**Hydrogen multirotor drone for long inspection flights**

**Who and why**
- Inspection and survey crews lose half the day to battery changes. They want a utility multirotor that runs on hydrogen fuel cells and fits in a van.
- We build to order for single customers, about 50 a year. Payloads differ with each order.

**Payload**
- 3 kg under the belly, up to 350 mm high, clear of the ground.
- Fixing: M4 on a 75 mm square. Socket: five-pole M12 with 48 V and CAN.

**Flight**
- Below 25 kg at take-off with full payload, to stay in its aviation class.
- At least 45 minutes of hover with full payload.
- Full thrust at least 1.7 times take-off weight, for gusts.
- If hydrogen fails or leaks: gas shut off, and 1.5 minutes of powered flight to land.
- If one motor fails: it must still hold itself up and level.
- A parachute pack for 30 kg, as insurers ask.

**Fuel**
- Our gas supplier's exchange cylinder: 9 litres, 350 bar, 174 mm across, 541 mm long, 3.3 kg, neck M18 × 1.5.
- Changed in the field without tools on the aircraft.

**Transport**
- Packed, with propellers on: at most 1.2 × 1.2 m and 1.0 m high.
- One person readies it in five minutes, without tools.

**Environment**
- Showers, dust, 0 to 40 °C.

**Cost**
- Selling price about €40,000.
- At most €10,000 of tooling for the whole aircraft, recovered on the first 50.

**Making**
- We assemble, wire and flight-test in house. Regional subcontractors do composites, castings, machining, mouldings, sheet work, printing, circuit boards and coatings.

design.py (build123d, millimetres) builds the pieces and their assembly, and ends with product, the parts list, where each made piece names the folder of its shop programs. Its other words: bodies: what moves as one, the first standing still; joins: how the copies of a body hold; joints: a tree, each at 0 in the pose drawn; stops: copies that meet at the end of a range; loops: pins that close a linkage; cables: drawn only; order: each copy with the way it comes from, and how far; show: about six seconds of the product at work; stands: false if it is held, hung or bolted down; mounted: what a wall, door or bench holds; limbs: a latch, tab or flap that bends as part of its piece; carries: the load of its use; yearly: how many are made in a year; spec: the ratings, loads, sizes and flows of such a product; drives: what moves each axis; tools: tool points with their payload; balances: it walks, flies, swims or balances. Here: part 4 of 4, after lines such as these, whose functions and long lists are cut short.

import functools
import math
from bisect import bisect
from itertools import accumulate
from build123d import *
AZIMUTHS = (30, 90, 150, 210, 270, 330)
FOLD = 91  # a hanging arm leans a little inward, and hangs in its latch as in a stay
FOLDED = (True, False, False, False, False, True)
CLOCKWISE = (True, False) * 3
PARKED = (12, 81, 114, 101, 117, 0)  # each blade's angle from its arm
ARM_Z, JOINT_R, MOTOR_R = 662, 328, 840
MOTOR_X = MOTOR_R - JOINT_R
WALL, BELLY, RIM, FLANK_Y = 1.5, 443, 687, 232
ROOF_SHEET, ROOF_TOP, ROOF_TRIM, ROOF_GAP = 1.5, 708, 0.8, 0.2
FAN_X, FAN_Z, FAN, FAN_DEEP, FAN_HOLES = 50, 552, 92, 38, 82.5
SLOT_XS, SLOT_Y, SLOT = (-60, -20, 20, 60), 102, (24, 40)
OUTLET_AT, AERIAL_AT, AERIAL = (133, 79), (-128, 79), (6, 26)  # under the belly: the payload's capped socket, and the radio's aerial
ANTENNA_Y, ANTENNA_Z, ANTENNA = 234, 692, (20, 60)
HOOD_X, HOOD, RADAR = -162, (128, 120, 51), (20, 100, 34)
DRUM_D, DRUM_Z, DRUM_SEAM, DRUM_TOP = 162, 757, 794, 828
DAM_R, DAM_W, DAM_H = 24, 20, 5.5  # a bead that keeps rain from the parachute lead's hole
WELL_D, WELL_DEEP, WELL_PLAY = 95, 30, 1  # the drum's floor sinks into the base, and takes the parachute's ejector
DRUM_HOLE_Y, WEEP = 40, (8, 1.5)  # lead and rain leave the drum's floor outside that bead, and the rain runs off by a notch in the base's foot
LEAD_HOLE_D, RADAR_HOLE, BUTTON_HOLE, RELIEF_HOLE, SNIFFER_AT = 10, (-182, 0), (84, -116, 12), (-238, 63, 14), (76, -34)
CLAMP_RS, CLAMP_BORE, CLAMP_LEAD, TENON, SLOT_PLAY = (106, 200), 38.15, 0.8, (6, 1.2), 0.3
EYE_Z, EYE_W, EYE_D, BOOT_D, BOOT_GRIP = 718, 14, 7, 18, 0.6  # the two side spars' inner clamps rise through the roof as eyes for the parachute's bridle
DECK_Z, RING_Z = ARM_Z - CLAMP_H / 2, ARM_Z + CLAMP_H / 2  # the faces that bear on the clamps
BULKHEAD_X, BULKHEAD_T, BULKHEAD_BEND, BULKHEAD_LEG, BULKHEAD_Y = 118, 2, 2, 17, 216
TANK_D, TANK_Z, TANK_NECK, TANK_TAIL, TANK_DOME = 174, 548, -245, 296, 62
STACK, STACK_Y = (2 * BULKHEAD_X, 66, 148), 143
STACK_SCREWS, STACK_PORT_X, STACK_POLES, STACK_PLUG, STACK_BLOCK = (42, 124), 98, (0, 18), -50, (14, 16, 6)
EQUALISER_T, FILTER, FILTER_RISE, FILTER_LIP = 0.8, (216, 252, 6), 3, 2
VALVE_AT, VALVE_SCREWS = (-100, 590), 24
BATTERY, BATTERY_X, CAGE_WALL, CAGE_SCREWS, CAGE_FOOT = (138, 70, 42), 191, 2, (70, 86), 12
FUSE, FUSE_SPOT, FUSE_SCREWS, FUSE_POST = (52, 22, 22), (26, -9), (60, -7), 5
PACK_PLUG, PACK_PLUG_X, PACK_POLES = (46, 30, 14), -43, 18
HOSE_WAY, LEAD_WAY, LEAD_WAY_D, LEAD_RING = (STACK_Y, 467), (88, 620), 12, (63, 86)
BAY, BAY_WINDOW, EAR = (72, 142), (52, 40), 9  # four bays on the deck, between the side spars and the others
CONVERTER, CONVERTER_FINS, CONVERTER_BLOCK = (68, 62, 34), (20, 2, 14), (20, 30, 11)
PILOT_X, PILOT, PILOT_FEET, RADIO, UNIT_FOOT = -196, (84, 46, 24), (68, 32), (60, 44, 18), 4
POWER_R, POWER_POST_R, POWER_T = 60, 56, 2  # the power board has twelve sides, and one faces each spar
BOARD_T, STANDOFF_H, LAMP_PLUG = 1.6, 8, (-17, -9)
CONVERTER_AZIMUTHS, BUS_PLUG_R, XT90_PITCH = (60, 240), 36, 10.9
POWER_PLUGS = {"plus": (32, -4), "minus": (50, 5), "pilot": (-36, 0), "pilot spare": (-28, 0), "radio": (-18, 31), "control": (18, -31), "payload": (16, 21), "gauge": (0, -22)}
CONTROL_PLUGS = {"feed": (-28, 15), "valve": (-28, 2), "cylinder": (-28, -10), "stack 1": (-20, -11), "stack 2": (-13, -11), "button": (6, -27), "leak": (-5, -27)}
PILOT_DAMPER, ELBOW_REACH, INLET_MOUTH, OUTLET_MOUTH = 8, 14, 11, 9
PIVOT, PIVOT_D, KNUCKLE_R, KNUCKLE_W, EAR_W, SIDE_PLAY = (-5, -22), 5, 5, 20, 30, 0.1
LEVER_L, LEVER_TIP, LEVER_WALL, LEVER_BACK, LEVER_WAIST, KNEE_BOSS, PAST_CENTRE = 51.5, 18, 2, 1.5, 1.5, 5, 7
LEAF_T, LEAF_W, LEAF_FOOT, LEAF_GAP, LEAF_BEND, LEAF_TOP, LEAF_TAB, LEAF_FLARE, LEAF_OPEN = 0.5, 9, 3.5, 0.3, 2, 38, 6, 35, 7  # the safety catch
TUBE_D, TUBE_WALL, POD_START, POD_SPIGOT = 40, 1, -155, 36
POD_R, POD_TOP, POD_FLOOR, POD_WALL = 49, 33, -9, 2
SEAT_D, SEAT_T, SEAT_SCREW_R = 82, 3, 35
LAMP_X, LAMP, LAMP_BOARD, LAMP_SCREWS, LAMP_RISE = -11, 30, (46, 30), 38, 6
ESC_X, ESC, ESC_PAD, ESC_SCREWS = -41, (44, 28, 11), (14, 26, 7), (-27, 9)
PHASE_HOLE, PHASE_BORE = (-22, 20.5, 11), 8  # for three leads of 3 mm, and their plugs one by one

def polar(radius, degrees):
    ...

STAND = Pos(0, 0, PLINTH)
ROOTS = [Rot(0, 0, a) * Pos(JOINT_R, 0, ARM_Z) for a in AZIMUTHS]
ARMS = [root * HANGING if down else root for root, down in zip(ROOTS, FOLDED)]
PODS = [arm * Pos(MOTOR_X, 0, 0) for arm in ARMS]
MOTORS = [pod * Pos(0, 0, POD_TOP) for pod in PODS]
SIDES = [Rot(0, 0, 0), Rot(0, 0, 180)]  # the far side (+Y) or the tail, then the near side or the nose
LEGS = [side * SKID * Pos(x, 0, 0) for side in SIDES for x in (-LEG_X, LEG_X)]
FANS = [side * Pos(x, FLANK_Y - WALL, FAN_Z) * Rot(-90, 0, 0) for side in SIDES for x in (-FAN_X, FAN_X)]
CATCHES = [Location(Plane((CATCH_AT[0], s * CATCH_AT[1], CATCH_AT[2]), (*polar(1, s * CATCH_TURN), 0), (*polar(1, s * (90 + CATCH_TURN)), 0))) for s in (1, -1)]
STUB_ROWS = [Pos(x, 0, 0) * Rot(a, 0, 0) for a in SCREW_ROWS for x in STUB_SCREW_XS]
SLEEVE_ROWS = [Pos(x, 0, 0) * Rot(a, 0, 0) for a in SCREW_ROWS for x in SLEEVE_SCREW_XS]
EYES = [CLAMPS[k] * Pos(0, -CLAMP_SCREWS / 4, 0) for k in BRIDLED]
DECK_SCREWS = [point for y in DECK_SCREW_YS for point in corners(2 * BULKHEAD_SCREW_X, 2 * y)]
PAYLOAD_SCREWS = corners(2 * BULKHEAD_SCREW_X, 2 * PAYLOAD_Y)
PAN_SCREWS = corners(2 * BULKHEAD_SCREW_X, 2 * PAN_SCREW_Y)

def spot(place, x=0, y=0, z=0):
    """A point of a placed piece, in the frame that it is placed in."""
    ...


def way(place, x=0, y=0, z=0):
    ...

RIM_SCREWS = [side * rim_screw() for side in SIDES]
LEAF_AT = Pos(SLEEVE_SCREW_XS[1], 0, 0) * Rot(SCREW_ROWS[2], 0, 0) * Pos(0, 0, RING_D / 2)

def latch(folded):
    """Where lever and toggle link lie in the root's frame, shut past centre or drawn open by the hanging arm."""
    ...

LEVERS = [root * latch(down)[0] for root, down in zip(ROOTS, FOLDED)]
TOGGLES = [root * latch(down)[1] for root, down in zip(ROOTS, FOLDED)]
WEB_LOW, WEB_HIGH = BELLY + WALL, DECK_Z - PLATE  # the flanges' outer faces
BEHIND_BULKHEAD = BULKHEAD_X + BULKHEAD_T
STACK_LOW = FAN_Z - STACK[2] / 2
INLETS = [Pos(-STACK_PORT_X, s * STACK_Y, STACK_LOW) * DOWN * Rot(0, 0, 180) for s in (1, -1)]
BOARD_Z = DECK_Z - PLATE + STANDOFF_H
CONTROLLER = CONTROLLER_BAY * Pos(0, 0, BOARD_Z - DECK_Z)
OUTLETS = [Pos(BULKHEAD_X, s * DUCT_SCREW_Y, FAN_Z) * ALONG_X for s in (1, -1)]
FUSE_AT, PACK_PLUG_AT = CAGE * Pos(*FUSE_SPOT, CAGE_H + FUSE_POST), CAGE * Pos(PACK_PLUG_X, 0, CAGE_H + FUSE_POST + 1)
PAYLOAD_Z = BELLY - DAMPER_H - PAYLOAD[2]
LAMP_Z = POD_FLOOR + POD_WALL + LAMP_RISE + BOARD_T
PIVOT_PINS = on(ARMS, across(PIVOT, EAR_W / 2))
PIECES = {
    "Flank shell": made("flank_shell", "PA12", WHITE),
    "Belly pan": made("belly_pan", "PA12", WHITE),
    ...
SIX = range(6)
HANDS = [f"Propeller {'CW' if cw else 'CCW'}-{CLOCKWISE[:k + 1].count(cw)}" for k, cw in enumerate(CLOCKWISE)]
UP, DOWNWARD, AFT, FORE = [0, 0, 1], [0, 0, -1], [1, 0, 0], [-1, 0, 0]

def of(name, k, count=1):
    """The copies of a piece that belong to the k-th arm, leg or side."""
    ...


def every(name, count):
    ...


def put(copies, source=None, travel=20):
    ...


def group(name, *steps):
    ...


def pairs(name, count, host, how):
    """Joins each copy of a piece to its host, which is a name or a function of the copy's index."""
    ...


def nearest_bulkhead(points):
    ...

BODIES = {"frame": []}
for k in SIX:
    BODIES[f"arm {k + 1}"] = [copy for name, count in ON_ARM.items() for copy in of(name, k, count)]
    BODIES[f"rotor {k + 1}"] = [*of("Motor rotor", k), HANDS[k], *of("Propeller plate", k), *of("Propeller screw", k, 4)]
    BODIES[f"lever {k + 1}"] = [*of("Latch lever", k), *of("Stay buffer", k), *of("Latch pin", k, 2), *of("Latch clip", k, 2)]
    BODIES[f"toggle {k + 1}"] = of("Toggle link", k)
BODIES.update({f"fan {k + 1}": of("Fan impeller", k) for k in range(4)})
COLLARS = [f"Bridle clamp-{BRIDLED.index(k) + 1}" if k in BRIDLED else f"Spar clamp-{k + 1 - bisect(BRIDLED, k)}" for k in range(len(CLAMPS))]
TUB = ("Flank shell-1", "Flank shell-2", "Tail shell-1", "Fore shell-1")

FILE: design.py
JOINS = [
    *pairs("Deck nut", 8, nearest_bulkhead(DECK_SCREWS), "press"), *pairs("Keel nut", 8, nearest_bulkhead(PAYLOAD_SCREWS + PAN_SCREWS), "press"), *pairs("Payload nut", 4, "Payload plate-1", "press"),
    *(join for name, count in (("Clamp nut", 36), ("Unit nut", 14), ("Board standoff", 8), ("Spar key", 6)) for join in pairs(name, count, "Deck-1", "press")), *pairs("Roof post", 8, "Top ring-1", "press"),
    *pairs("Fan insert", 16, lambda i: f"Fan duct-{i // 8 + 1}", "press"), *pairs("Seat insert", 24, lambda i: f"Pod-{i // 4 + 1}", "press"), *pairs("Pod insert", 12, lambda i: f"Pod-{i // 2 + 1}", "press"),
    *pairs("Rim insert", 2, lambda i: TUB[2 + i], "press"), *pairs("Curb insert", 4, "Hatch curb-1", "press"),
    *([collar, f"Spar-{k // 2 + 1}", "clamp"] for k, collar in enumerate(COLLARS)),
    *([flank, end, "glue"] for flank in TUB[:2] for end in TUB[2:]), *(["Roof gasket-1", shell, "glue"] for shell in TUB), *pairs("Outlet elbow", 2, lambda i: f"Fan duct-{i + 1}", "glue"),
    *pairs("Cradle pad", 2, lambda i: f"Cradle-{i + 1}", "glue"), ["Yoke pad-1", "Cylinder yoke-1", "glue"],
    *([copy, "Battery cage-1", "glue"] for copy in (*every("Battery pad", 2), "Battery band-1", "Battery plug-1")),
    *pairs("Hinge seal", 6, lambda i: f"Hinge root-{i + 1}", "press"), *pairs("Stay buffer", 6, lambda i: f"Latch lever-{i + 1}", "snap"),
    *pairs("Side stub", 2, lambda i: f"Flank shell-{i + 1}", "glue"), *pairs("Antenna", 2, lambda i: f"Side stub-{i + 1}", "glue"),
    *([copy, "Roof-1", "glue"] for copy in ("Roof vent-2", "Hydrogen sensor-1", "Hatch curb-1")), ["Hatch gasket-1", "Hatch curb-1", "glue"], ["Roof vent-1", "Battery hatch-1", "glue"],
    ["Drum lid-1", "Drum-1", "snap"],
    *pairs("Skid tee", 4, lambda i: f"Leg-{i + 1}", "clamp"), *pairs("Skid tee", 4, lambda i: f"Skid-{i // 2 + 1}", "glue"),
    *(join for name in ("Foam sleeve", "Skid plug") for join in pairs(name, 4, lambda i: f"Skid-{i // 2 + 1}", "press")),
    *pairs("Arm tube", 6, lambda i: f"Hinge sleeve-{i + 1}", "glue"), *pairs("Arm tube", 6, lambda i: f"Pod-{i + 1}", "glue"),
    *pairs("Hinge root", 6, lambda i: f"Spar-{i + 1}", "glue"), *pairs("Toggle dowel", 6, lambda i: f"Hinge sleeve-{i + 1}", "press"),
    *pairs("Lamp window", 6, lambda i: f"Pod hatch-{i + 1}", "glue"),
]

OVERRUN = 0.18  # degrees that seal, buffer and play allow past each end of the fold; the latch needs 0.17 at dead centre


def knee(folded):
    """The angle from toggle link to lever."""
    lever, toggle = (math.degrees(math.atan2(way(place, 1)[2], way(place, 1)[0])) for place in latch(folded))
    return toggle - lever


# The faces stand a little apart on the O-ring, so that no error in the holes jams the latch. At rest, ring and weight load the link and keep the lever on its stop, 7 degrees past centre.
# Thrust presses the faces together and unloads the link; the safety catch locks the lever, loaded or not. With the catch drawn aside, the lever swings in the hand and lets the arm down.
# Hanging, the link beds on the lever's buffer 18 degrees short of straight, so that the two are a stay: 50 N on the pod is 0.8 kN in them.
THROW = knee(True) - knee(False)
JOINTS, LOOPS, STOPS, LIMBS = [], [], [], []
for k in SIX:
    n, fold, throw = k + 1, FOLD * FOLDED[k], THROW * FOLDED[k]
    freed = {"after": {f"catch {n}": LEAF_OPEN, **({} if FOLDED[k] else {f"rotor {n}": 90 - PARKED[k]})}}
    across_arm = way(ROOTS[k], y=-1)
    JOINTS += [
        {"name": f"fold {n}", "type": "hinge", "on": "frame", "moves": f"arm {n}", "at": spot(STAND * ROOTS[k], PIVOT[0], 0, PIVOT[1]), "axis": way(ROOTS[k], y=1),
         "range": [-fold - OVERRUN, FOLD - fold + OVERRUN], **freed},
        {"name": f"toggle {n}", "type": "hinge", "on": f"arm {n}", "moves": f"toggle {n}", "at": spot(STAND * TOGGLES[k]), "axis": across_arm},
        {"name": f"latch {n}", "type": "hinge", "on": f"toggle {n}", "moves": f"lever {n}", "at": spot(STAND * LEVERS[k], LEVER_L), "axis": way(ROOTS[k], y=1),
         "range": [-throw, THROW - throw], "holds_by": "hand", **freed},
        {"name": f"rotor {n}", "type": "hinge", "on": f"arm {n}", "moves": f"rotor {n}", "at": spot(STAND * MOTORS[k]), "axis": way(MOTORS[k], z=1),
         **({"after": {f"latch {n}": -throw}} if FOLDED[k] else {})},
    ]
    LOOPS.append({"between": ["frame", f"lever {n}"], "at": spot(STAND * LEVERS[k]), "axis": across_arm})
    STOPS += [{"joint": f"latch {n}", "at": -throw, "between": [f"Latch lever-{n}", f"Hinge sleeve-{n}"]},
              {"joint": f"latch {n}", "at": THROW - throw, "between": [f"Stay buffer-{n}", f"Toggle link-{n}"]}]
    LIMBS.append({"name": f"catch {n}", "of": f"Safety catch-{n}", "box": [[-LEAF_W, -40, -1], [LEAF_W, -LEAF_FOOT, 40]],
                  "at": spot(STAND * ARMS[k] * LEAF_AT, y=-LEAF_FOOT), "axis": way(ARMS[k], -1), "range": [0, LEAF_OPEN]})
JOINTS += [{"name": f"fan {k + 1}", "type": "hinge", "on": "frame", "moves": f"fan {k + 1}", "at": spot(STAND * fan), "axis": way(fan, z=1)} for k, fan in enumerate(FANS)]

# At 25.5 kg, with payload and gas, each rotor lifts 42 N at 2,800 rpm and 1.5 N m. With fans and losses that takes 3.2 of the stacks' 3.6 kW: 57 minutes on a full cylinder.
# Full thrust is nearly twice that, at 3,900 rpm and 2.8 N m (32 A, 40 V), with the battery's help. The battery alone hovers for 1.7 minutes.
DRIVES = [{"joint": f"rotor {k + 1}", "by": [*of("Motor stator", k), *of("Motor rotor", k)], "rated": 1.8, "peak": 2.9, "speed": 3900 * 6} for k in SIX]
DRIVES += [{"joint": f"fan {k + 1}", "by": [*of("Fan frame", k), *of("Fan impeller", k)], "rated": 0.018, "peak": 0.025, "speed": 11000 * 6} for k in range(4)]


def course(place, points, body="frame"):
    """(x, y, z) or (x, y, z, direction) points in the frame of place; one without a direction heads from the point before it to the one after."""
    heads = [p[3] if len(p) > 3 else tuple(Vector(points[k + 1][:3]) - Vector(points[k - 1][:3])) for k, p in enumerate(points)]
    return [[body, spot(STAND * place, *p[:3]), list(Vector(way(place, *head)).normalized())] for p, head in zip(points, heads)]


def lead(d, finish, place, *points, body="frame"):
    return {"d": d, "finish": finish, "through": course(place, points, body)}


def arm_lead(k, d, finish, y, *start):
    """From its plug on the power board, past the cross bolts and through hinge and tube to the drive; 40 mm of slack for the fold lies in the tube."""
    inner = course(Rot(0, 0, AZIMUTHS[k]), [*start, (CLAMP_RS[0], y, ARM_Z, AFT), (CLAMP_RS[1], y, ARM_Z, AFT), (JOINT_R - 20, y, ARM_Z + 2, AFT)])
    outer = course(PODS[k], [(10 - MOTOR_X, y, 2, AFT), (70 - MOTOR_X, y, -4, AFT), (POD_START, y, 0, AFT), (ESC_X - ESC[0] / 2, y, ESC_LOW + ESC[2] / 2, AFT)], f"arm {k + 1}")
    return {"d": d, "finish": finish, "through": inner + outer}


def from_pack(y, z):
    """Out of the battery's aft face, and back over the cage at the height z."""
    return [(*spot(Pos(PACK_END, y, z - 22) * Rot(0, -a, 0), z=-22), way(Rot(0, -a, 0), 1)) for a in range(0, 181, 45)]


def drip_loop():
    """Down from the parachute to a loop outside the roof's bead, where the rain drips off, and over the bead to the grommet."""
    r, low, high = DRUM_HOLE_Y / 4, ROOF_TOP + DAM_H + 2.5, ROOF_TOP + DAM_H + 8
    return [(0, DRUM_HOLE_Y, DRUM_Z + WALL - WELL_DEEP, DOWNWARD), (0, 4 * r, low + r, DOWNWARD), (0, 3 * r, low, LEFT), (0, r, high, LEFT), (0, 0, high - r, DOWNWARD)]


def outlet_of(name, direction=UP):
    """Where a lead meets the power board."""
    return *POWER_PLUGS[name], ON_BOARD, direction


def plug_of(name, direction=UP):
    """Where a lead meets the stack control board."""
    return *spot(CONTROLLER, *CONTROL_PLUGS[name], BOARD_T), direction


# Rails
#   36 V (60 V without load), 2 x 46 A: each stack to its converter, two 10 AWG leads.
#   48 V, 66 A in hover and 197 A in bursts: the converters (36 A each: two 12 AWG leads, XT90) and the 12S buffer battery (125 A: 8 AWG, 150 A fuse, plug, M5 terminals) feed the planes of the power board.
#   Charging: the battery's gauge reports on CAN, and the stack control trims the converters between 42 and 49.2 V so that the battery takes 5 A at most.
#   48 V branches, each behind its own fuse on the power board: six drives (40 A), stack control (4 A), payload (3 A), and three step-down modules (0.5 A).
#   12 V, 3 x 0.6 A: two modules for the flight controller's two inputs, and one for the radio. The stack control board makes its own 12, 5 and 3.3 V.
# Loads
#   Motors: each has its own drive in the pod (33 A at most), on a twin 14 AWG lead in a braided sleeve from an XT60 outlet, and three 16 AWG phase leads. No brakes, no encoders.
#   Throttle: a pulse wire from the flight controller to each drive. CAN, at 125 kbit/s, only carries readings, the converters' trim and the payload's commands.
#   Lamps: 12 V from each drive. Flight controller: two leads from the power board. Radio: 12 V and CAN, and a coaxial lead to its aerial. Payload socket: 48 V and CAN.
#   Fans (48 V, a 2 A fuse for each pair), purge valves (12 V), stack temperatures: control board, by one eight-core loom to each stack's plug block.
#   Cylinder valve and supply valve (12 V), cylinder pressure, leak sensor, power button: control board. The button's second pole works the battery's main switch.
#   Satellite antennas, radar: flight controller. The parachute fires from its own cell and sensor, or when the flight controller tells it to.
# No lead fits a socket with another supply on its pins: the button has a two-pole XH and the supply valve a PH; the radio has a five-pole GH, the throttles four, the battery's gauge three.
# Stop: a leak or the button shuts both hydrogen valves, which also shut without power, and drops the converters' enable wire; the radio's guarded command stops the drives.
POWER, SIGNAL, HOSE, CORD = "red rubber", "black rubber", "blue plastic", "white fabric"
LEFT, RIGHT, WORLD = [0, -1, 0], [0, 1, 0], Pos(0, 0, 0)
ON_BOARD, ESC_LOW, CUBE_TOP = BOARD_Z + POWER_T, POD_TOP - SEAT_T - ESC_PAD[2] - ESC[2], DECK_Z + PILOT_DAMPER + PILOT[2]
BLOCK_IN, BLOCK_OUT, BLOCK_Z = *(STACK_Y - STACK[1] / 2 + k * STACK_BLOCK[1] for k in (0.5, 1.5)), FAN_Z + (STACK[2] + STACK_BLOCK[2]) / 2
CONVERTER_IN, PLUG_Z, FUSE_Z = BAY[1] - CONVERTER[0] / 2, spot(PACK_PLUG_AT, z=PACK_PLUG[2] / 2)[2], spot(FUSE_AT, z=FUSE[2] / 2)[2]
CONVERTER_PLUG = Rot(0, 0, CONVERTER_AZIMUTHS[0]) * Pos(POWER_R, 0, ON_BOARD + 4)
VALVE_X, REGULATOR_X, PACK_END = -BEHIND_BULKHEAD - 10, TANK_NECK - 18, BATTERY_X + BATTERY[0] / 2
PHASE_LOOPS = [(-10, 90, (1, 2, 8), (-7, 24, 8)), (-6.5, 330, (-3, 3, 7), (-8, 20, 10)), (-3, 210, (-4, 8, 4), (-13, 25, 7))]
CABLES = []
for k in SIX:
    CABLES += [
        arm_lead(k, 7, POWER, 8, (POWER_R, 0, ON_BOARD + 4, AFT)), arm_lead(k, 3.5, SIGNAL, -6, (BUS_PLUG_R, 0, ON_BOARD, UP), (58, -2, 676, AFT)),
        *(lead(3, POWER, PODS[k], (ESC_X + ESC[0] / 2, y, ESC_LOW + 2, AFT), *loop, *((*spot(Pos(*PHASE_HOLE[:2]), *polar(2, a))[:2], z, UP) for z in (POD_TOP - SEAT_T - 2, POD_TOP + 6)), body=f"arm {k + 1}")
          for y, a, *loop in PHASE_LOOPS),
        *(lead(1.4, finish, PODS[k], (-44, y - LAMP_PLUG[1], ESC_LOW, (0.4, 0, -1)), (LAMP_X + LAMP_PLUG[0], y - LAMP_PLUG[1], LAMP_Z, (0.4, 0, -1)), body=f"arm {k + 1}")
          for y, finish in ((-1, POWER), (1, SIGNAL))),
    ]
for side, s in zip(SIDES, (1, -1)):
    CABLES += [
        *(lead(4.5, finish, side, (x, BLOCK_IN, BLOCK_Z, LEFT), ((x + to) / 2, y, BLOCK_Z, AFT), (to, BAY[1] - CONVERTER_BLOCK[0] / 2, DECK_Z - 8, RIGHT))
          for x, y, to, finish in zip(STACK_POLES, (88, 96), (BAY[0] + 8, BAY[0] - 8), (POWER, SIGNAL))),
        *(lead(4, finish, side, (BAY[0] - 18 - y, CONVERTER_IN, DECK_Z + 10, LEFT), (*spot(CONVERTER_PLUG, y=y), way(CONVERTER_PLUG, -1)))
          for y, finish in ((-XT90_PITCH / 2, POWER), (XT90_PITCH / 2, SIGNAL))),
        lead(3, SIGNAL, side, (BAY[0] - 6, CONVERTER_IN, DECK_Z + 12, LEFT), (34, 54, 674), (*polar(BUS_PLUG_R, CONVERTER_AZIMUTHS[0]), ON_BOARD, DOWNWARD)),
        lead(2.5, SIGNAL, side, (STACK_PLUG - 3, BLOCK_OUT, BLOCK_Z, RIGHT), (-52, 184, 629), (-FAN_X, 210, FAN_Z + FAN / 2, DOWNWARD)),
        lead(2.5, SIGNAL, side, (STACK_PLUG + 3, BLOCK_OUT, BLOCK_Z, RIGHT), (-20, 170, 630), (FAN_X - 20, 210, FAN_Z + FAN / 2, DOWNWARD)),
        lead(2.5, SIGNAL, WORLD, (s * STACK_PLUG + 4, s * BLOCK_IN, BLOCK_Z, (0, -s, 0)), (s * STACK_PLUG + 20, s * 93, 615), (70, s * 101, 486),
             (STACK_PORT_X, s * (STACK_Y - 9.5), STACK_LOW - 12, (0, s, 0))),
        lead(1.8, SIGNAL, WORLD, (0, s * (ANTENNA_Y - 4), RIM - 2.2, (0, -s, 0)), (0, s * 218, RIM - 2.2, (0, -s, 0)), (-8, s * 208, 687), (-70, s * 153, 693), (-164, s * 37, 697), (PILOT_X, s * 12, CUBE_TOP, DOWNWARD)),
    ]
CABLES += [
    # Battery: plus through the main fuse, and both through the plug under the hatch; its gauge's CAN lead plugs in at both ends
    lead(6.5, POWER, WORLD, *from_pack(FUSE_SPOT[1], FUSE_Z), (*spot(FUSE_AT, FUSE[0] / 2)[:2], FUSE_Z, FORE)),
    lead(6.5, POWER, WORLD, (*spot(FUSE_AT, -FUSE[0] / 2)[:2], FUSE_Z, FORE), (*spot(PACK_PLUG_AT, PACK_PLUG[0] / 2, -PACK_POLES / 2)[:2], PLUG_Z, FORE)),
    lead(6.5, SIGNAL, WORLD, *from_pack(PACK_POLES / 2, PLUG_Z), (*spot(PACK_PLUG_AT, PACK_PLUG[0] / 2, PACK_POLES / 2)[:2], PLUG_Z, FORE)),
    *(lead(6.5, finish, WORLD, (*spot(PACK_PLUG_AT, -PACK_PLUG[0] / 2, y)[:2], PLUG_Z, FORE), (92, y, 696, FORE), outlet_of(pole, DOWNWARD))
      for pole, y, finish in (("plus", -PACK_POLES / 2, POWER), ("minus", PACK_POLES / 2, SIGNAL))),
    lead(3, SIGNAL, WORLD, (BATTERY_X - BATTERY[0] / 2, -16, DECK_Z + 28, FORE), (24, -22, 680, FORE), outlet_of("gauge", DOWNWARD)),
    # From the power board
    lead(4.5, SIGNAL, WORLD, outlet_of("pilot"), (-58, 4, 672, FORE), (PILOT_X + PILOT_FEET[0] / 2 - 5, 8, DECK_Z + PILOT_DAMPER + 9, FORE)),
    lead(3, SIGNAL, WORLD, outlet_of("pilot spare"), (-56, -6, 677, FORE), (PILOT_X + PILOT_FEET[0] / 2 - 5, -8, DECK_Z + PILOT_DAMPER + 9, FORE)),
    lead(3, SIGNAL, WORLD, outlet_of("radio"), (-32, 52, 674), (-BAY[0] + 10, BAY[1] - RADIO[0] / 2, DECK_Z + 10, RIGHT)),
    lead(2.5, SIGNAL, WORLD, (-BAY[0] - 10, BAY[1] + RADIO[0] / 2, DECK_Z + 10, RIGHT), (-104, 190, 648), (-144, 160, 625), (-140, 118, 540), (*AERIAL_AT, BELLY + 9, DOWNWARD)),
    lead(4.5, SIGNAL, WORLD, outlet_of("payload"), (23, 53, 680), (20, 72, DECK_Z, DOWNWARD), (59, 86, 614), (BULKHEAD_X, *LEAD_WAY, AFT), (142, 97, 563), (*OUTLET_AT, BELLY + 16, DOWNWARD)),
    lead(4, POWER, WORLD, outlet_of("control"), (46, -62, 676), plug_of("feed", DOWNWARD)),
    # From the control board: the looms to the two stacks, and the gas side
    lead(4, SIGNAL, WORLD, plug_of("stack 1"), (50, -94, 670), (36, -68, DECK_Z, DOWNWARD), (40, -81, 623), (-STACK_PLUG - 2, -BLOCK_IN, BLOCK_Z, LEFT)),
    lead(4, SIGNAL, WORLD, plug_of("stack 2"), (50, -100, 677), (0, 0, 682), (-24, 50, 680), (-32, 70, DECK_Z, DOWNWARD), (-36, 82, 624), (STACK_PLUG - 2, BLOCK_IN, BLOCK_Z, RIGHT)),
    lead(2.5, SIGNAL, WORLD, plug_of("valve"), (52, -92, 662), (24, -74, DECK_Z, DOWNWARD), (-20, -80, 614), (-BULKHEAD_X, -LEAD_WAY[0], LEAD_WAY[1] - 2, FORE), (VALVE_X - 17, VALVE_AT[0], VALVE_AT[1] + 9, DOWNWARD)),
    lead(3, SIGNAL, WORLD, plug_of("cylinder"), (42, -95, 664), (18, -76, DECK_Z, DOWNWARD), (-20, -77, 618), (-BULKHEAD_X, -LEAD_WAY[0], LEAD_WAY[1] + 1.5, FORE), (-211, -60, 614), (REGULATOR_X, -13, TANK_Z + 32, RIGHT)),
    lead(2, SIGNAL, WORLD, (BUTTON_HOLE[0] - 6, BUTTON_HOLE[1], ROOF_TOP - 12, FORE), (52, -140, 688), plug_of("button", DOWNWARD)),
    lead(2, SIGNAL, WORLD, (BUTTON_HOLE[0] + 6, BUTTON_HOLE[1], ROOF_TOP - 12, AFT), (135, -75, 700), (170, -56, 685), (BATTERY_X, -BATTERY[1] / 2, DECK_Z + 28, RIGHT)),
    lead(2, SIGNAL, WORLD, (SNIFFER_AT[0], SNIFFER_AT[1] - 10, ROOF_TOP - 4, LEFT), (60, -110, 694), plug_of("leak", DOWNWARD)),
    # Radar and parachute to the flight controller
    lead(3, SIGNAL, WORLD, (HOOD_X - HOOD[0] / 2 + RADAR[0], 0, ROOF_TOP + 26, AFT), (*RADAR_HOLE, ROOF_TOP + 2, DOWNWARD), (*RADAR_HOLE, CUBE_TOP, DOWNWARD)),
    lead(3, SIGNAL, WORLD, *drip_loop(), (0, 0, ROOF_TOP - 2, DOWNWARD), (-14, 0, 692, FORE), (-120, 0, 692, FORE), (PILOT_X + 19, 0, CUBE_TOP - 5, FORE)),
    # The parachute's bridle of 4 mm aramid cord leaves by the drum's notch and is spliced into both eyes outside the roof, so that it rises clear of all plastic
    lead(4, CORD, WORLD, (-3, DRUM_D / 2 - 6, DRUM_SEAM - 5, RIGHT), (2, 112, 768), (10, 122, 732), (*spot(EYES[0])[:2], EYE_Z, LEFT)),
    lead(4, CORD, WORLD, (3, DRUM_D / 2 - 6, DRUM_SEAM - 5, RIGHT), (24, 96, 772), (72, 56, 722), (84, 0, 712), (58, -58, 714), (6, -82, 717), (*spot(EYES[1])[:2], EYE_Z, LEFT)),
    # Regulator to supply valve, and on to both stacks. Each purge blows into its fan duct and leaves thinned by the fans.
    lead(6, HOSE, WORLD, (REGULATOR_X, -32, TANK_Z, LEFT), (-246, -70, 580), (-204, -92, 592), (VALVE_X - 24, *VALVE_AT, AFT)),
    lead(6, HOSE, WORLD, (VALVE_X, VALVE_AT[0] - 10, VALVE_AT[1] + 6, LEFT), (-136, -150, 560), (-150, -146, 496), (-BEHIND_BULKHEAD, -HOSE_WAY[0], HOSE_WAY[1], AFT), (*spot(INLETS[1], ELBOW_REACH - 4, 0, INLET_MOUTH), AFT)),
    lead(6, HOSE, WORLD, (VALVE_X, VALVE_AT[0] - 10, VALVE_AT[1] - 6, LEFT), (-139, -140, 553), (-146, -103, 483), (-146, 0, 451), (-152, 110, 460), (-BEHIND_BULKHEAD, *HOSE_WAY, AFT),
         (*spot(INLETS[0], ELBOW_REACH - 4, 0, INLET_MOUTH), AFT)),
    *(lead(4, HOSE, WORLD, (STACK_PORT_X + 9.5, s * HOSE_WAY[0], HOSE_WAY[1], AFT), (BEHIND_BULKHEAD, s * HOSE_WAY[0], HOSE_WAY[1], AFT), (140, s * 156, 486), (128, s * 183, 520),
           (*spot(outlet, ELBOW_REACH - 4, 0, OUTLET_MOUTH), UP))
      for s, outlet in zip((1, -1), OUTLETS)),
    # The relief blows upward, far from the intakes. The restrictor passes 1.1 g/s at most, which the 6 mm bore carries off at 0.3 bar.
    lead(8, HOSE, WORLD, (REGULATOR_X, 32, TANK_Z, RIGHT), (-256, 70, 580), (*RELIEF_HOLE[:2], ROOF_TOP - 18, UP)),
]


def bulkhead_steps(k):
    out, back = way(SIDES[k], 1), way(SIDES[k], -1)
    deck = [f"Deck nut-{i + 1}" for i, (x, y) in enumerate(DECK_SCREWS) if (x < 0) == k]
    keel = [f"Keel nut-{i + 1}" for i, (x, y) in enumerate(PAYLOAD_SCREWS + PAN_SCREWS) if (x < 0) == k]
    return [put(of("Bulkhead", k)), put(deck, DOWNWARD, 6), put(keel, UP, 6), put(of("Loom grommet", k, 4), out, 8), put(of("Cradle", k), back), put(of("Cradle screw", k, 2), out),
            put(of("Cradle pad", k), out)]


def arm_steps(k):
    out, up, down, side = way(ARMS[k], 1), way(ARMS[k], z=1), way(ARMS[k], z=-1), way(ARMS[k], y=1)
    seat_screws = of("Seat screw", k, 6)
    rows = [put(of("Sleeve screw", 3 * k + row, 2), way(ARMS[k] * SLEEVE_ROWS[2 * row], z=1), 8) for row in range(3)]
    return [
        group(f"hatch {k + 1}", put(of("Pod hatch", k)), put(of("Lamp window", k), down), put(of("Lamp board", k), up), put(of("Lamp screw", k, 2), up)),
        group(f"pod {k + 1}", put(of("Pod", k)), put(of("Pod insert", k, 2) + of("Seat insert", k, 4), up)),
        group(f"arm {k + 1}", put(of("Hinge sleeve", k)), put(of("Arm tube", k), out, 40), *rows[:2], put(of("Toggle link", k), up), put(of("Toggle dowel", k), side),
              put([f"@pod {k + 1}"], out, 45), put(of("Pod screw", k, 2), up, 10), put(of("Motor seat", k), up),
              put(of("Phase grommet", k), up, 8), put(seat_screws[:4], up), put(of("Motor drive", k), down, 50), put(seat_screws[4:], up), put(of("Motor stator", k) + of("Motor rotor", k), up),
              put(of("Motor screw", k, 4), down, 50), put([f"@hatch {k + 1}"], down, 30), put(of("Hatch screw", k, 3), down)),
        put(of("Hinge seal", k), way(ROOTS[k], 1), 8), put([f"@arm {k + 1}"], way(ROOTS[k], 1), 30), put(of("Pivot pin", k), side, 40), put(of("Pivot clip", k), way(PIVOT_PINS[k], -1), 10),
        group(f"lever {k + 1}", put(of("Latch lever", k)), put(of("Stay buffer", k), way(LEVERS[k], z=-1), 10)),
        put([f"@lever {k + 1}"], way(LEVERS[k], z=1)), put(of("Latch pin", k, 2), side, 25), put(of("Latch clip", k, 2), way(LEVERS[k], -1), 8), put(of("Safety catch", k), side), rows[2],
    ]


def gear_steps(k):
    along, back, up, down, out, inward = (way(LEGS[2 * k], *v) for v in (AFT, FORE, UP, DOWNWARD, RIGHT, LEFT))
    ends = lambda name, travel: [put([copy], source, travel) for copy, source in zip(of(name, k, 2), (back, along))]
    return [
        put(of("Leg socket", k, 2), [a + b for a, b in zip(down, out)], 30), put(of("Socket screw", k, 4) + of("Long socket screw", k, 4), down, 45),
        group(f"gear {k + 1}", put(of("Skid", k)), *ends("Skid tee", 240), *ends("Foam sleeve", 180), *ends("Skid plug", 15), put(of("Leg", k, 2), up, 50),
              put(of("Tee screw", k, 4), out), put(of("Tee nut", k, 4), inward)),
        put([f"@gear {k + 1}"], down, 40), put(of("Leg bolt", k, 2), along, 45), put(of("Leg nut", k, 2), back, 12),
    ]


MIDDLE_BOLTS = every("Clamp screw", 36)[1::3]
ORDER = [
    group("aft bulkhead", *bulkhead_steps(0)),
    group("fore bulkhead", *bulkhead_steps(1), put(["Supply valve-1"], FORE), put(every("Valve screw", 2), AFT), put(every("Tie rod", 2), FORE), put(every("Rod nut", 2), AFT)),
    *(group(f"stack {k + 1}", put(of("Stack", k)), put(of("Flow equaliser", k), way(side, y=-1)), put(of("Equaliser screw", k, 4), way(side, y=-1)),
            put(of("Hose elbow", k) + of("Purge valve", k), DOWNWARD)) for k, side in enumerate(SIDES)),
    *(group(f"duct {k + 1}", put(of("Fan duct", k)), put(of("Fan insert", k, 8), way(side, y=1))) for k, side in enumerate(SIDES)),
    put(["@aft bulkhead"]), put(["@stack 1", "@stack 2"], FORE), put(every("Leg rail", 2), FORE), put(of("Stack screw", 0, 8) + of("Rail screw", 0, 4), AFT),
    put(["@duct 1", "@duct 2"], FORE), put(of("Duct screw", 0, 4), AFT),
    put(["@fore bulkhead"], FORE, 80), put(of("Stack screw", 1, 8) + of("Rail screw", 1, 4) + of("Duct screw", 1, 4), FORE),
    *(put(of("Rail post", k, 2), way(LEGS[2 * k], y=1), 35) for k in (0, 1)), put(of("Post screw", 0, 2) + every("Outlet elbow", 2), AFT), put(of("Post screw", 1, 2), FORE),
    group("deck", put(["Deck-1"]), put(every("Clamp nut", 36) + every("Unit nut", 14) + every("Board standoff", 8) + every("Spar key", 6), DOWNWARD)),
    put(["@deck"], UP), put(every("Deck screw", 8), UP), put(COLLARS, UP),
    put(["Power board-1", "Stack control board-1"], UP), put(every("Board screw", 8), UP),
    # Ring and side bolts hold the clamps upright; the bolts are drawn tight once the spars are in
    group("ring", put(["Top ring-1"]), put(every("Roof post", 8), DOWNWARD, 25)), put(["@ring"], UP, 50), put([copy for copy in every("Clamp screw", 36) if copy not in MIDDLE_BOLTS], UP, 55),
    *(put(of("Fan frame", k) + of("Fan impeller", k), way(fan, z=1)) for k, fan in enumerate(FANS)),
    *(step for k, side in enumerate(SIDES) for step in (
        group(f"flank {k + 1}", put(of("Flank shell", k)), put(of("Side stub", k), way(side, y=1)), put(of("Antenna", k), UP)),
        put([f"@flank {k + 1}"], way(side, y=1, z=-1.3), 150), put(of("Fan screw", k, 8), way(side, y=1), 50))),
    *(step for k, (shell, source) in enumerate(zip(TUB[2:], (AFT, FORE))) for step in (put([shell], source, 130), put(of("Rim insert", k), way(RIM_SCREWS[k], z=1), 8))),
    group("belly", put(["Belly pan-1"]), put(["Intake filter-1"], UP), put(["Payload socket-1", "Radio aerial-1"], DOWNWARD), put(["Socket nut-1", "Aerial nut-1"], UP)),
    put(["@belly"], DOWNWARD, 40), put(every("Pan screw", 4), DOWNWARD),
    group("carrier", put(["Payload plate-1"]), put(every("Payload nut", 4) + of("Payload damper", 0, 4), UP), put(of("Payload damper", 1, 4), DOWNWARD), put(every("Damper sleeve", 4), DOWNWARD)),
    put(["@carrier"], DOWNWARD), put(every("Payload screw", 4), DOWNWARD),
    *(step for k in SIX for step in (
        put(of("Spar", k), way(ROOTS[k], 1), 220), put(of("Hinge root", k), way(ROOTS[k], 1), 40),
        *(put(of("Stub screw", 3 * k + row, 2), way(ROOTS[k] * STUB_ROWS[2 * row], z=1), 12) for row in range(3)))),
    put(MIDDLE_BOLTS, UP, 55),
    # What follows is changed from above with only the roof off; battery, cage and fuse also pass its hatch
    put(every("Converter", 2) + ["Radio-1", "Battery-1"] + every("Controller damper", 4), UP, 60), put(every("Unit screw", 6), UP, 60),
    put(["Flight controller-1"], UP, 60), put(every("Controller screw", 4), UP, 50),
    group("cage", put(["Battery cage-1"]), put(every("Battery pad", 2) + ["Battery band-1"], DOWNWARD, 50), put(["Main fuse-1", "Battery plug-1"], UP), put(every("Fuse screw", 2), UP)),
    put(["@cage"], UP, 60), put(every("Cage screw", 4), UP, 60),
    *gear_steps(0), *gear_steps(1),
    *(step for k in SIX for step in arm_steps(k)),
    group("hood", put(["Hood-1"]), put(["Radar-1"], FORE, 25), put(every("Radar screw", 2), UP)),
    group("roof", put(["Roof-1"]), put(every("Lead grommet", 2) + every("Eye boot", 2), UP, 8), put(["@hood"], UP), put(every("Hood screw", 4) + ["Hydrogen sensor-1"], DOWNWARD),
          put(["Roof vent-2", "Power button-1", "Relief outlet-1", "Hatch curb-1"], UP), put(["Button nut-1", "Relief nut-1"], DOWNWARD), put(every("Curb insert", 4) + ["Hatch gasket-1"], UP)),
    put(["Roof gasket-1"], UP), put(["@roof"], UP, 70), put(["Drum base-1"], UP), put(every("Roof screw", 8), UP),
    *(put(of(name, k), way(place, z=1)) for k, place in enumerate(RIM_SCREWS) for name in ("Rim washer", "Rim screw")),
    put(["Drum-1"], UP, 50), put(every("Drum screw", 4), UP, 50), put(["Parachute-1"], UP, 80), put(["Drum lid-1"], UP, 55),
    group("door", put(["Battery hatch-1"]), put(["Roof vent-1"], UP)), put(["@door"], UP), put(every("Curb screw", 4), UP),
    group("cylinder", put(["Hydrogen cylinder-1"]), put(["Regulator-1"], FORE, 25)), group("yoke", put(["Cylinder yoke-1"]), put(["Yoke pad-1"], AFT)),
    put(["@cylinder"], FORE, 630), put(["@yoke"], FORE, 130), put(every("Yoke washer", 2), FORE, 110), put(every("Yoke nut", 2), FORE, 110),
    put(["Nose cap-1"], FORE, 100),
    *(step for k, catch in enumerate(CATCHES) for step in (put(of("Nose catch", k) + of("Catch keeper", k), way(catch, z=1)), put(of("Catch screw", k, 4), way(catch, z=1)))),
    *(put(copies, way(ARMS[k], z=1)) for k in SIX for copies in ([HANDS[k]], of("Propeller plate", k), of("Propeller screw", k, 4))),
]


def spin(turns):
    return {**{f"rotor {k + 1}": 360 * turns * (-1 if cw else 1) for k, cw in enumerate(CLOCKWISE)}, **{f"fan {k + 1}": -540 * turns for k in range(4)}}


product = {
    "name": "Hydrogen fuel-cell hexacopter",
    "yearly": 50,
    "pieces": PIECES,
    "bodies": BODIES,
    "joins": JOINS,
    "joints": JOINTS,
    "loops": LOOPS,
    "stops": STOPS,
    "limbs": LIMBS,
    "drives": DRIVES,
    "tools": [{"on": "Payload plate-1", "at": spot(STAND, z=PAYLOAD_Z), "payload_kg": 3}],
    "balances": True,
    "stands": False,
    "mounted": every("Foam sleeve", 4),
    "cables": CABLES,
    "order": ORDER,
    "show": [
        {"move": {f"catch {k + 1}": LEAF_OPEN for k in SIX}, "seconds": 0.3},
        {"move": {f"latch {k + 1}": 30 - THROW * FOLDED[k] for k in SIX}, "seconds": 1.5},
        {"move": {f"latch {k + 1}": -THROW * FOLDED[k] for k in SIX}, "seconds": 1.2},
        {"move": {f"catch {k + 1}": 0 for k in SIX}, "seconds": 0.2},
        {"move": spin(1), "seconds": 1.2},
        {"move": spin(6), "seconds": 2.5, "steady": True},
    ],
    "carries": [{"on": ["Payload plate-1"], "newtons": 30}],
    "spec": {
        "grams": 19000,
        "volts": 48,
        "watts": 3200,
        "flows": [{"of": "air", "bar": 0.003, "in": spot(STAND * side, SLOT_XS[1], SLOT_Y, WEB_LOW + FILTER_RISE + FILTER[2] + 2), "out": spot(STAND * fan, 0, 32, WALL / 2)} for side, fan in zip(SIDES, FANS[::2])],
        "loads": [{"on": f"Motor stator-{k + 1}", "newtons": 82, "way": UP} for k in SIX if not FOLDED[k]],
    },
}
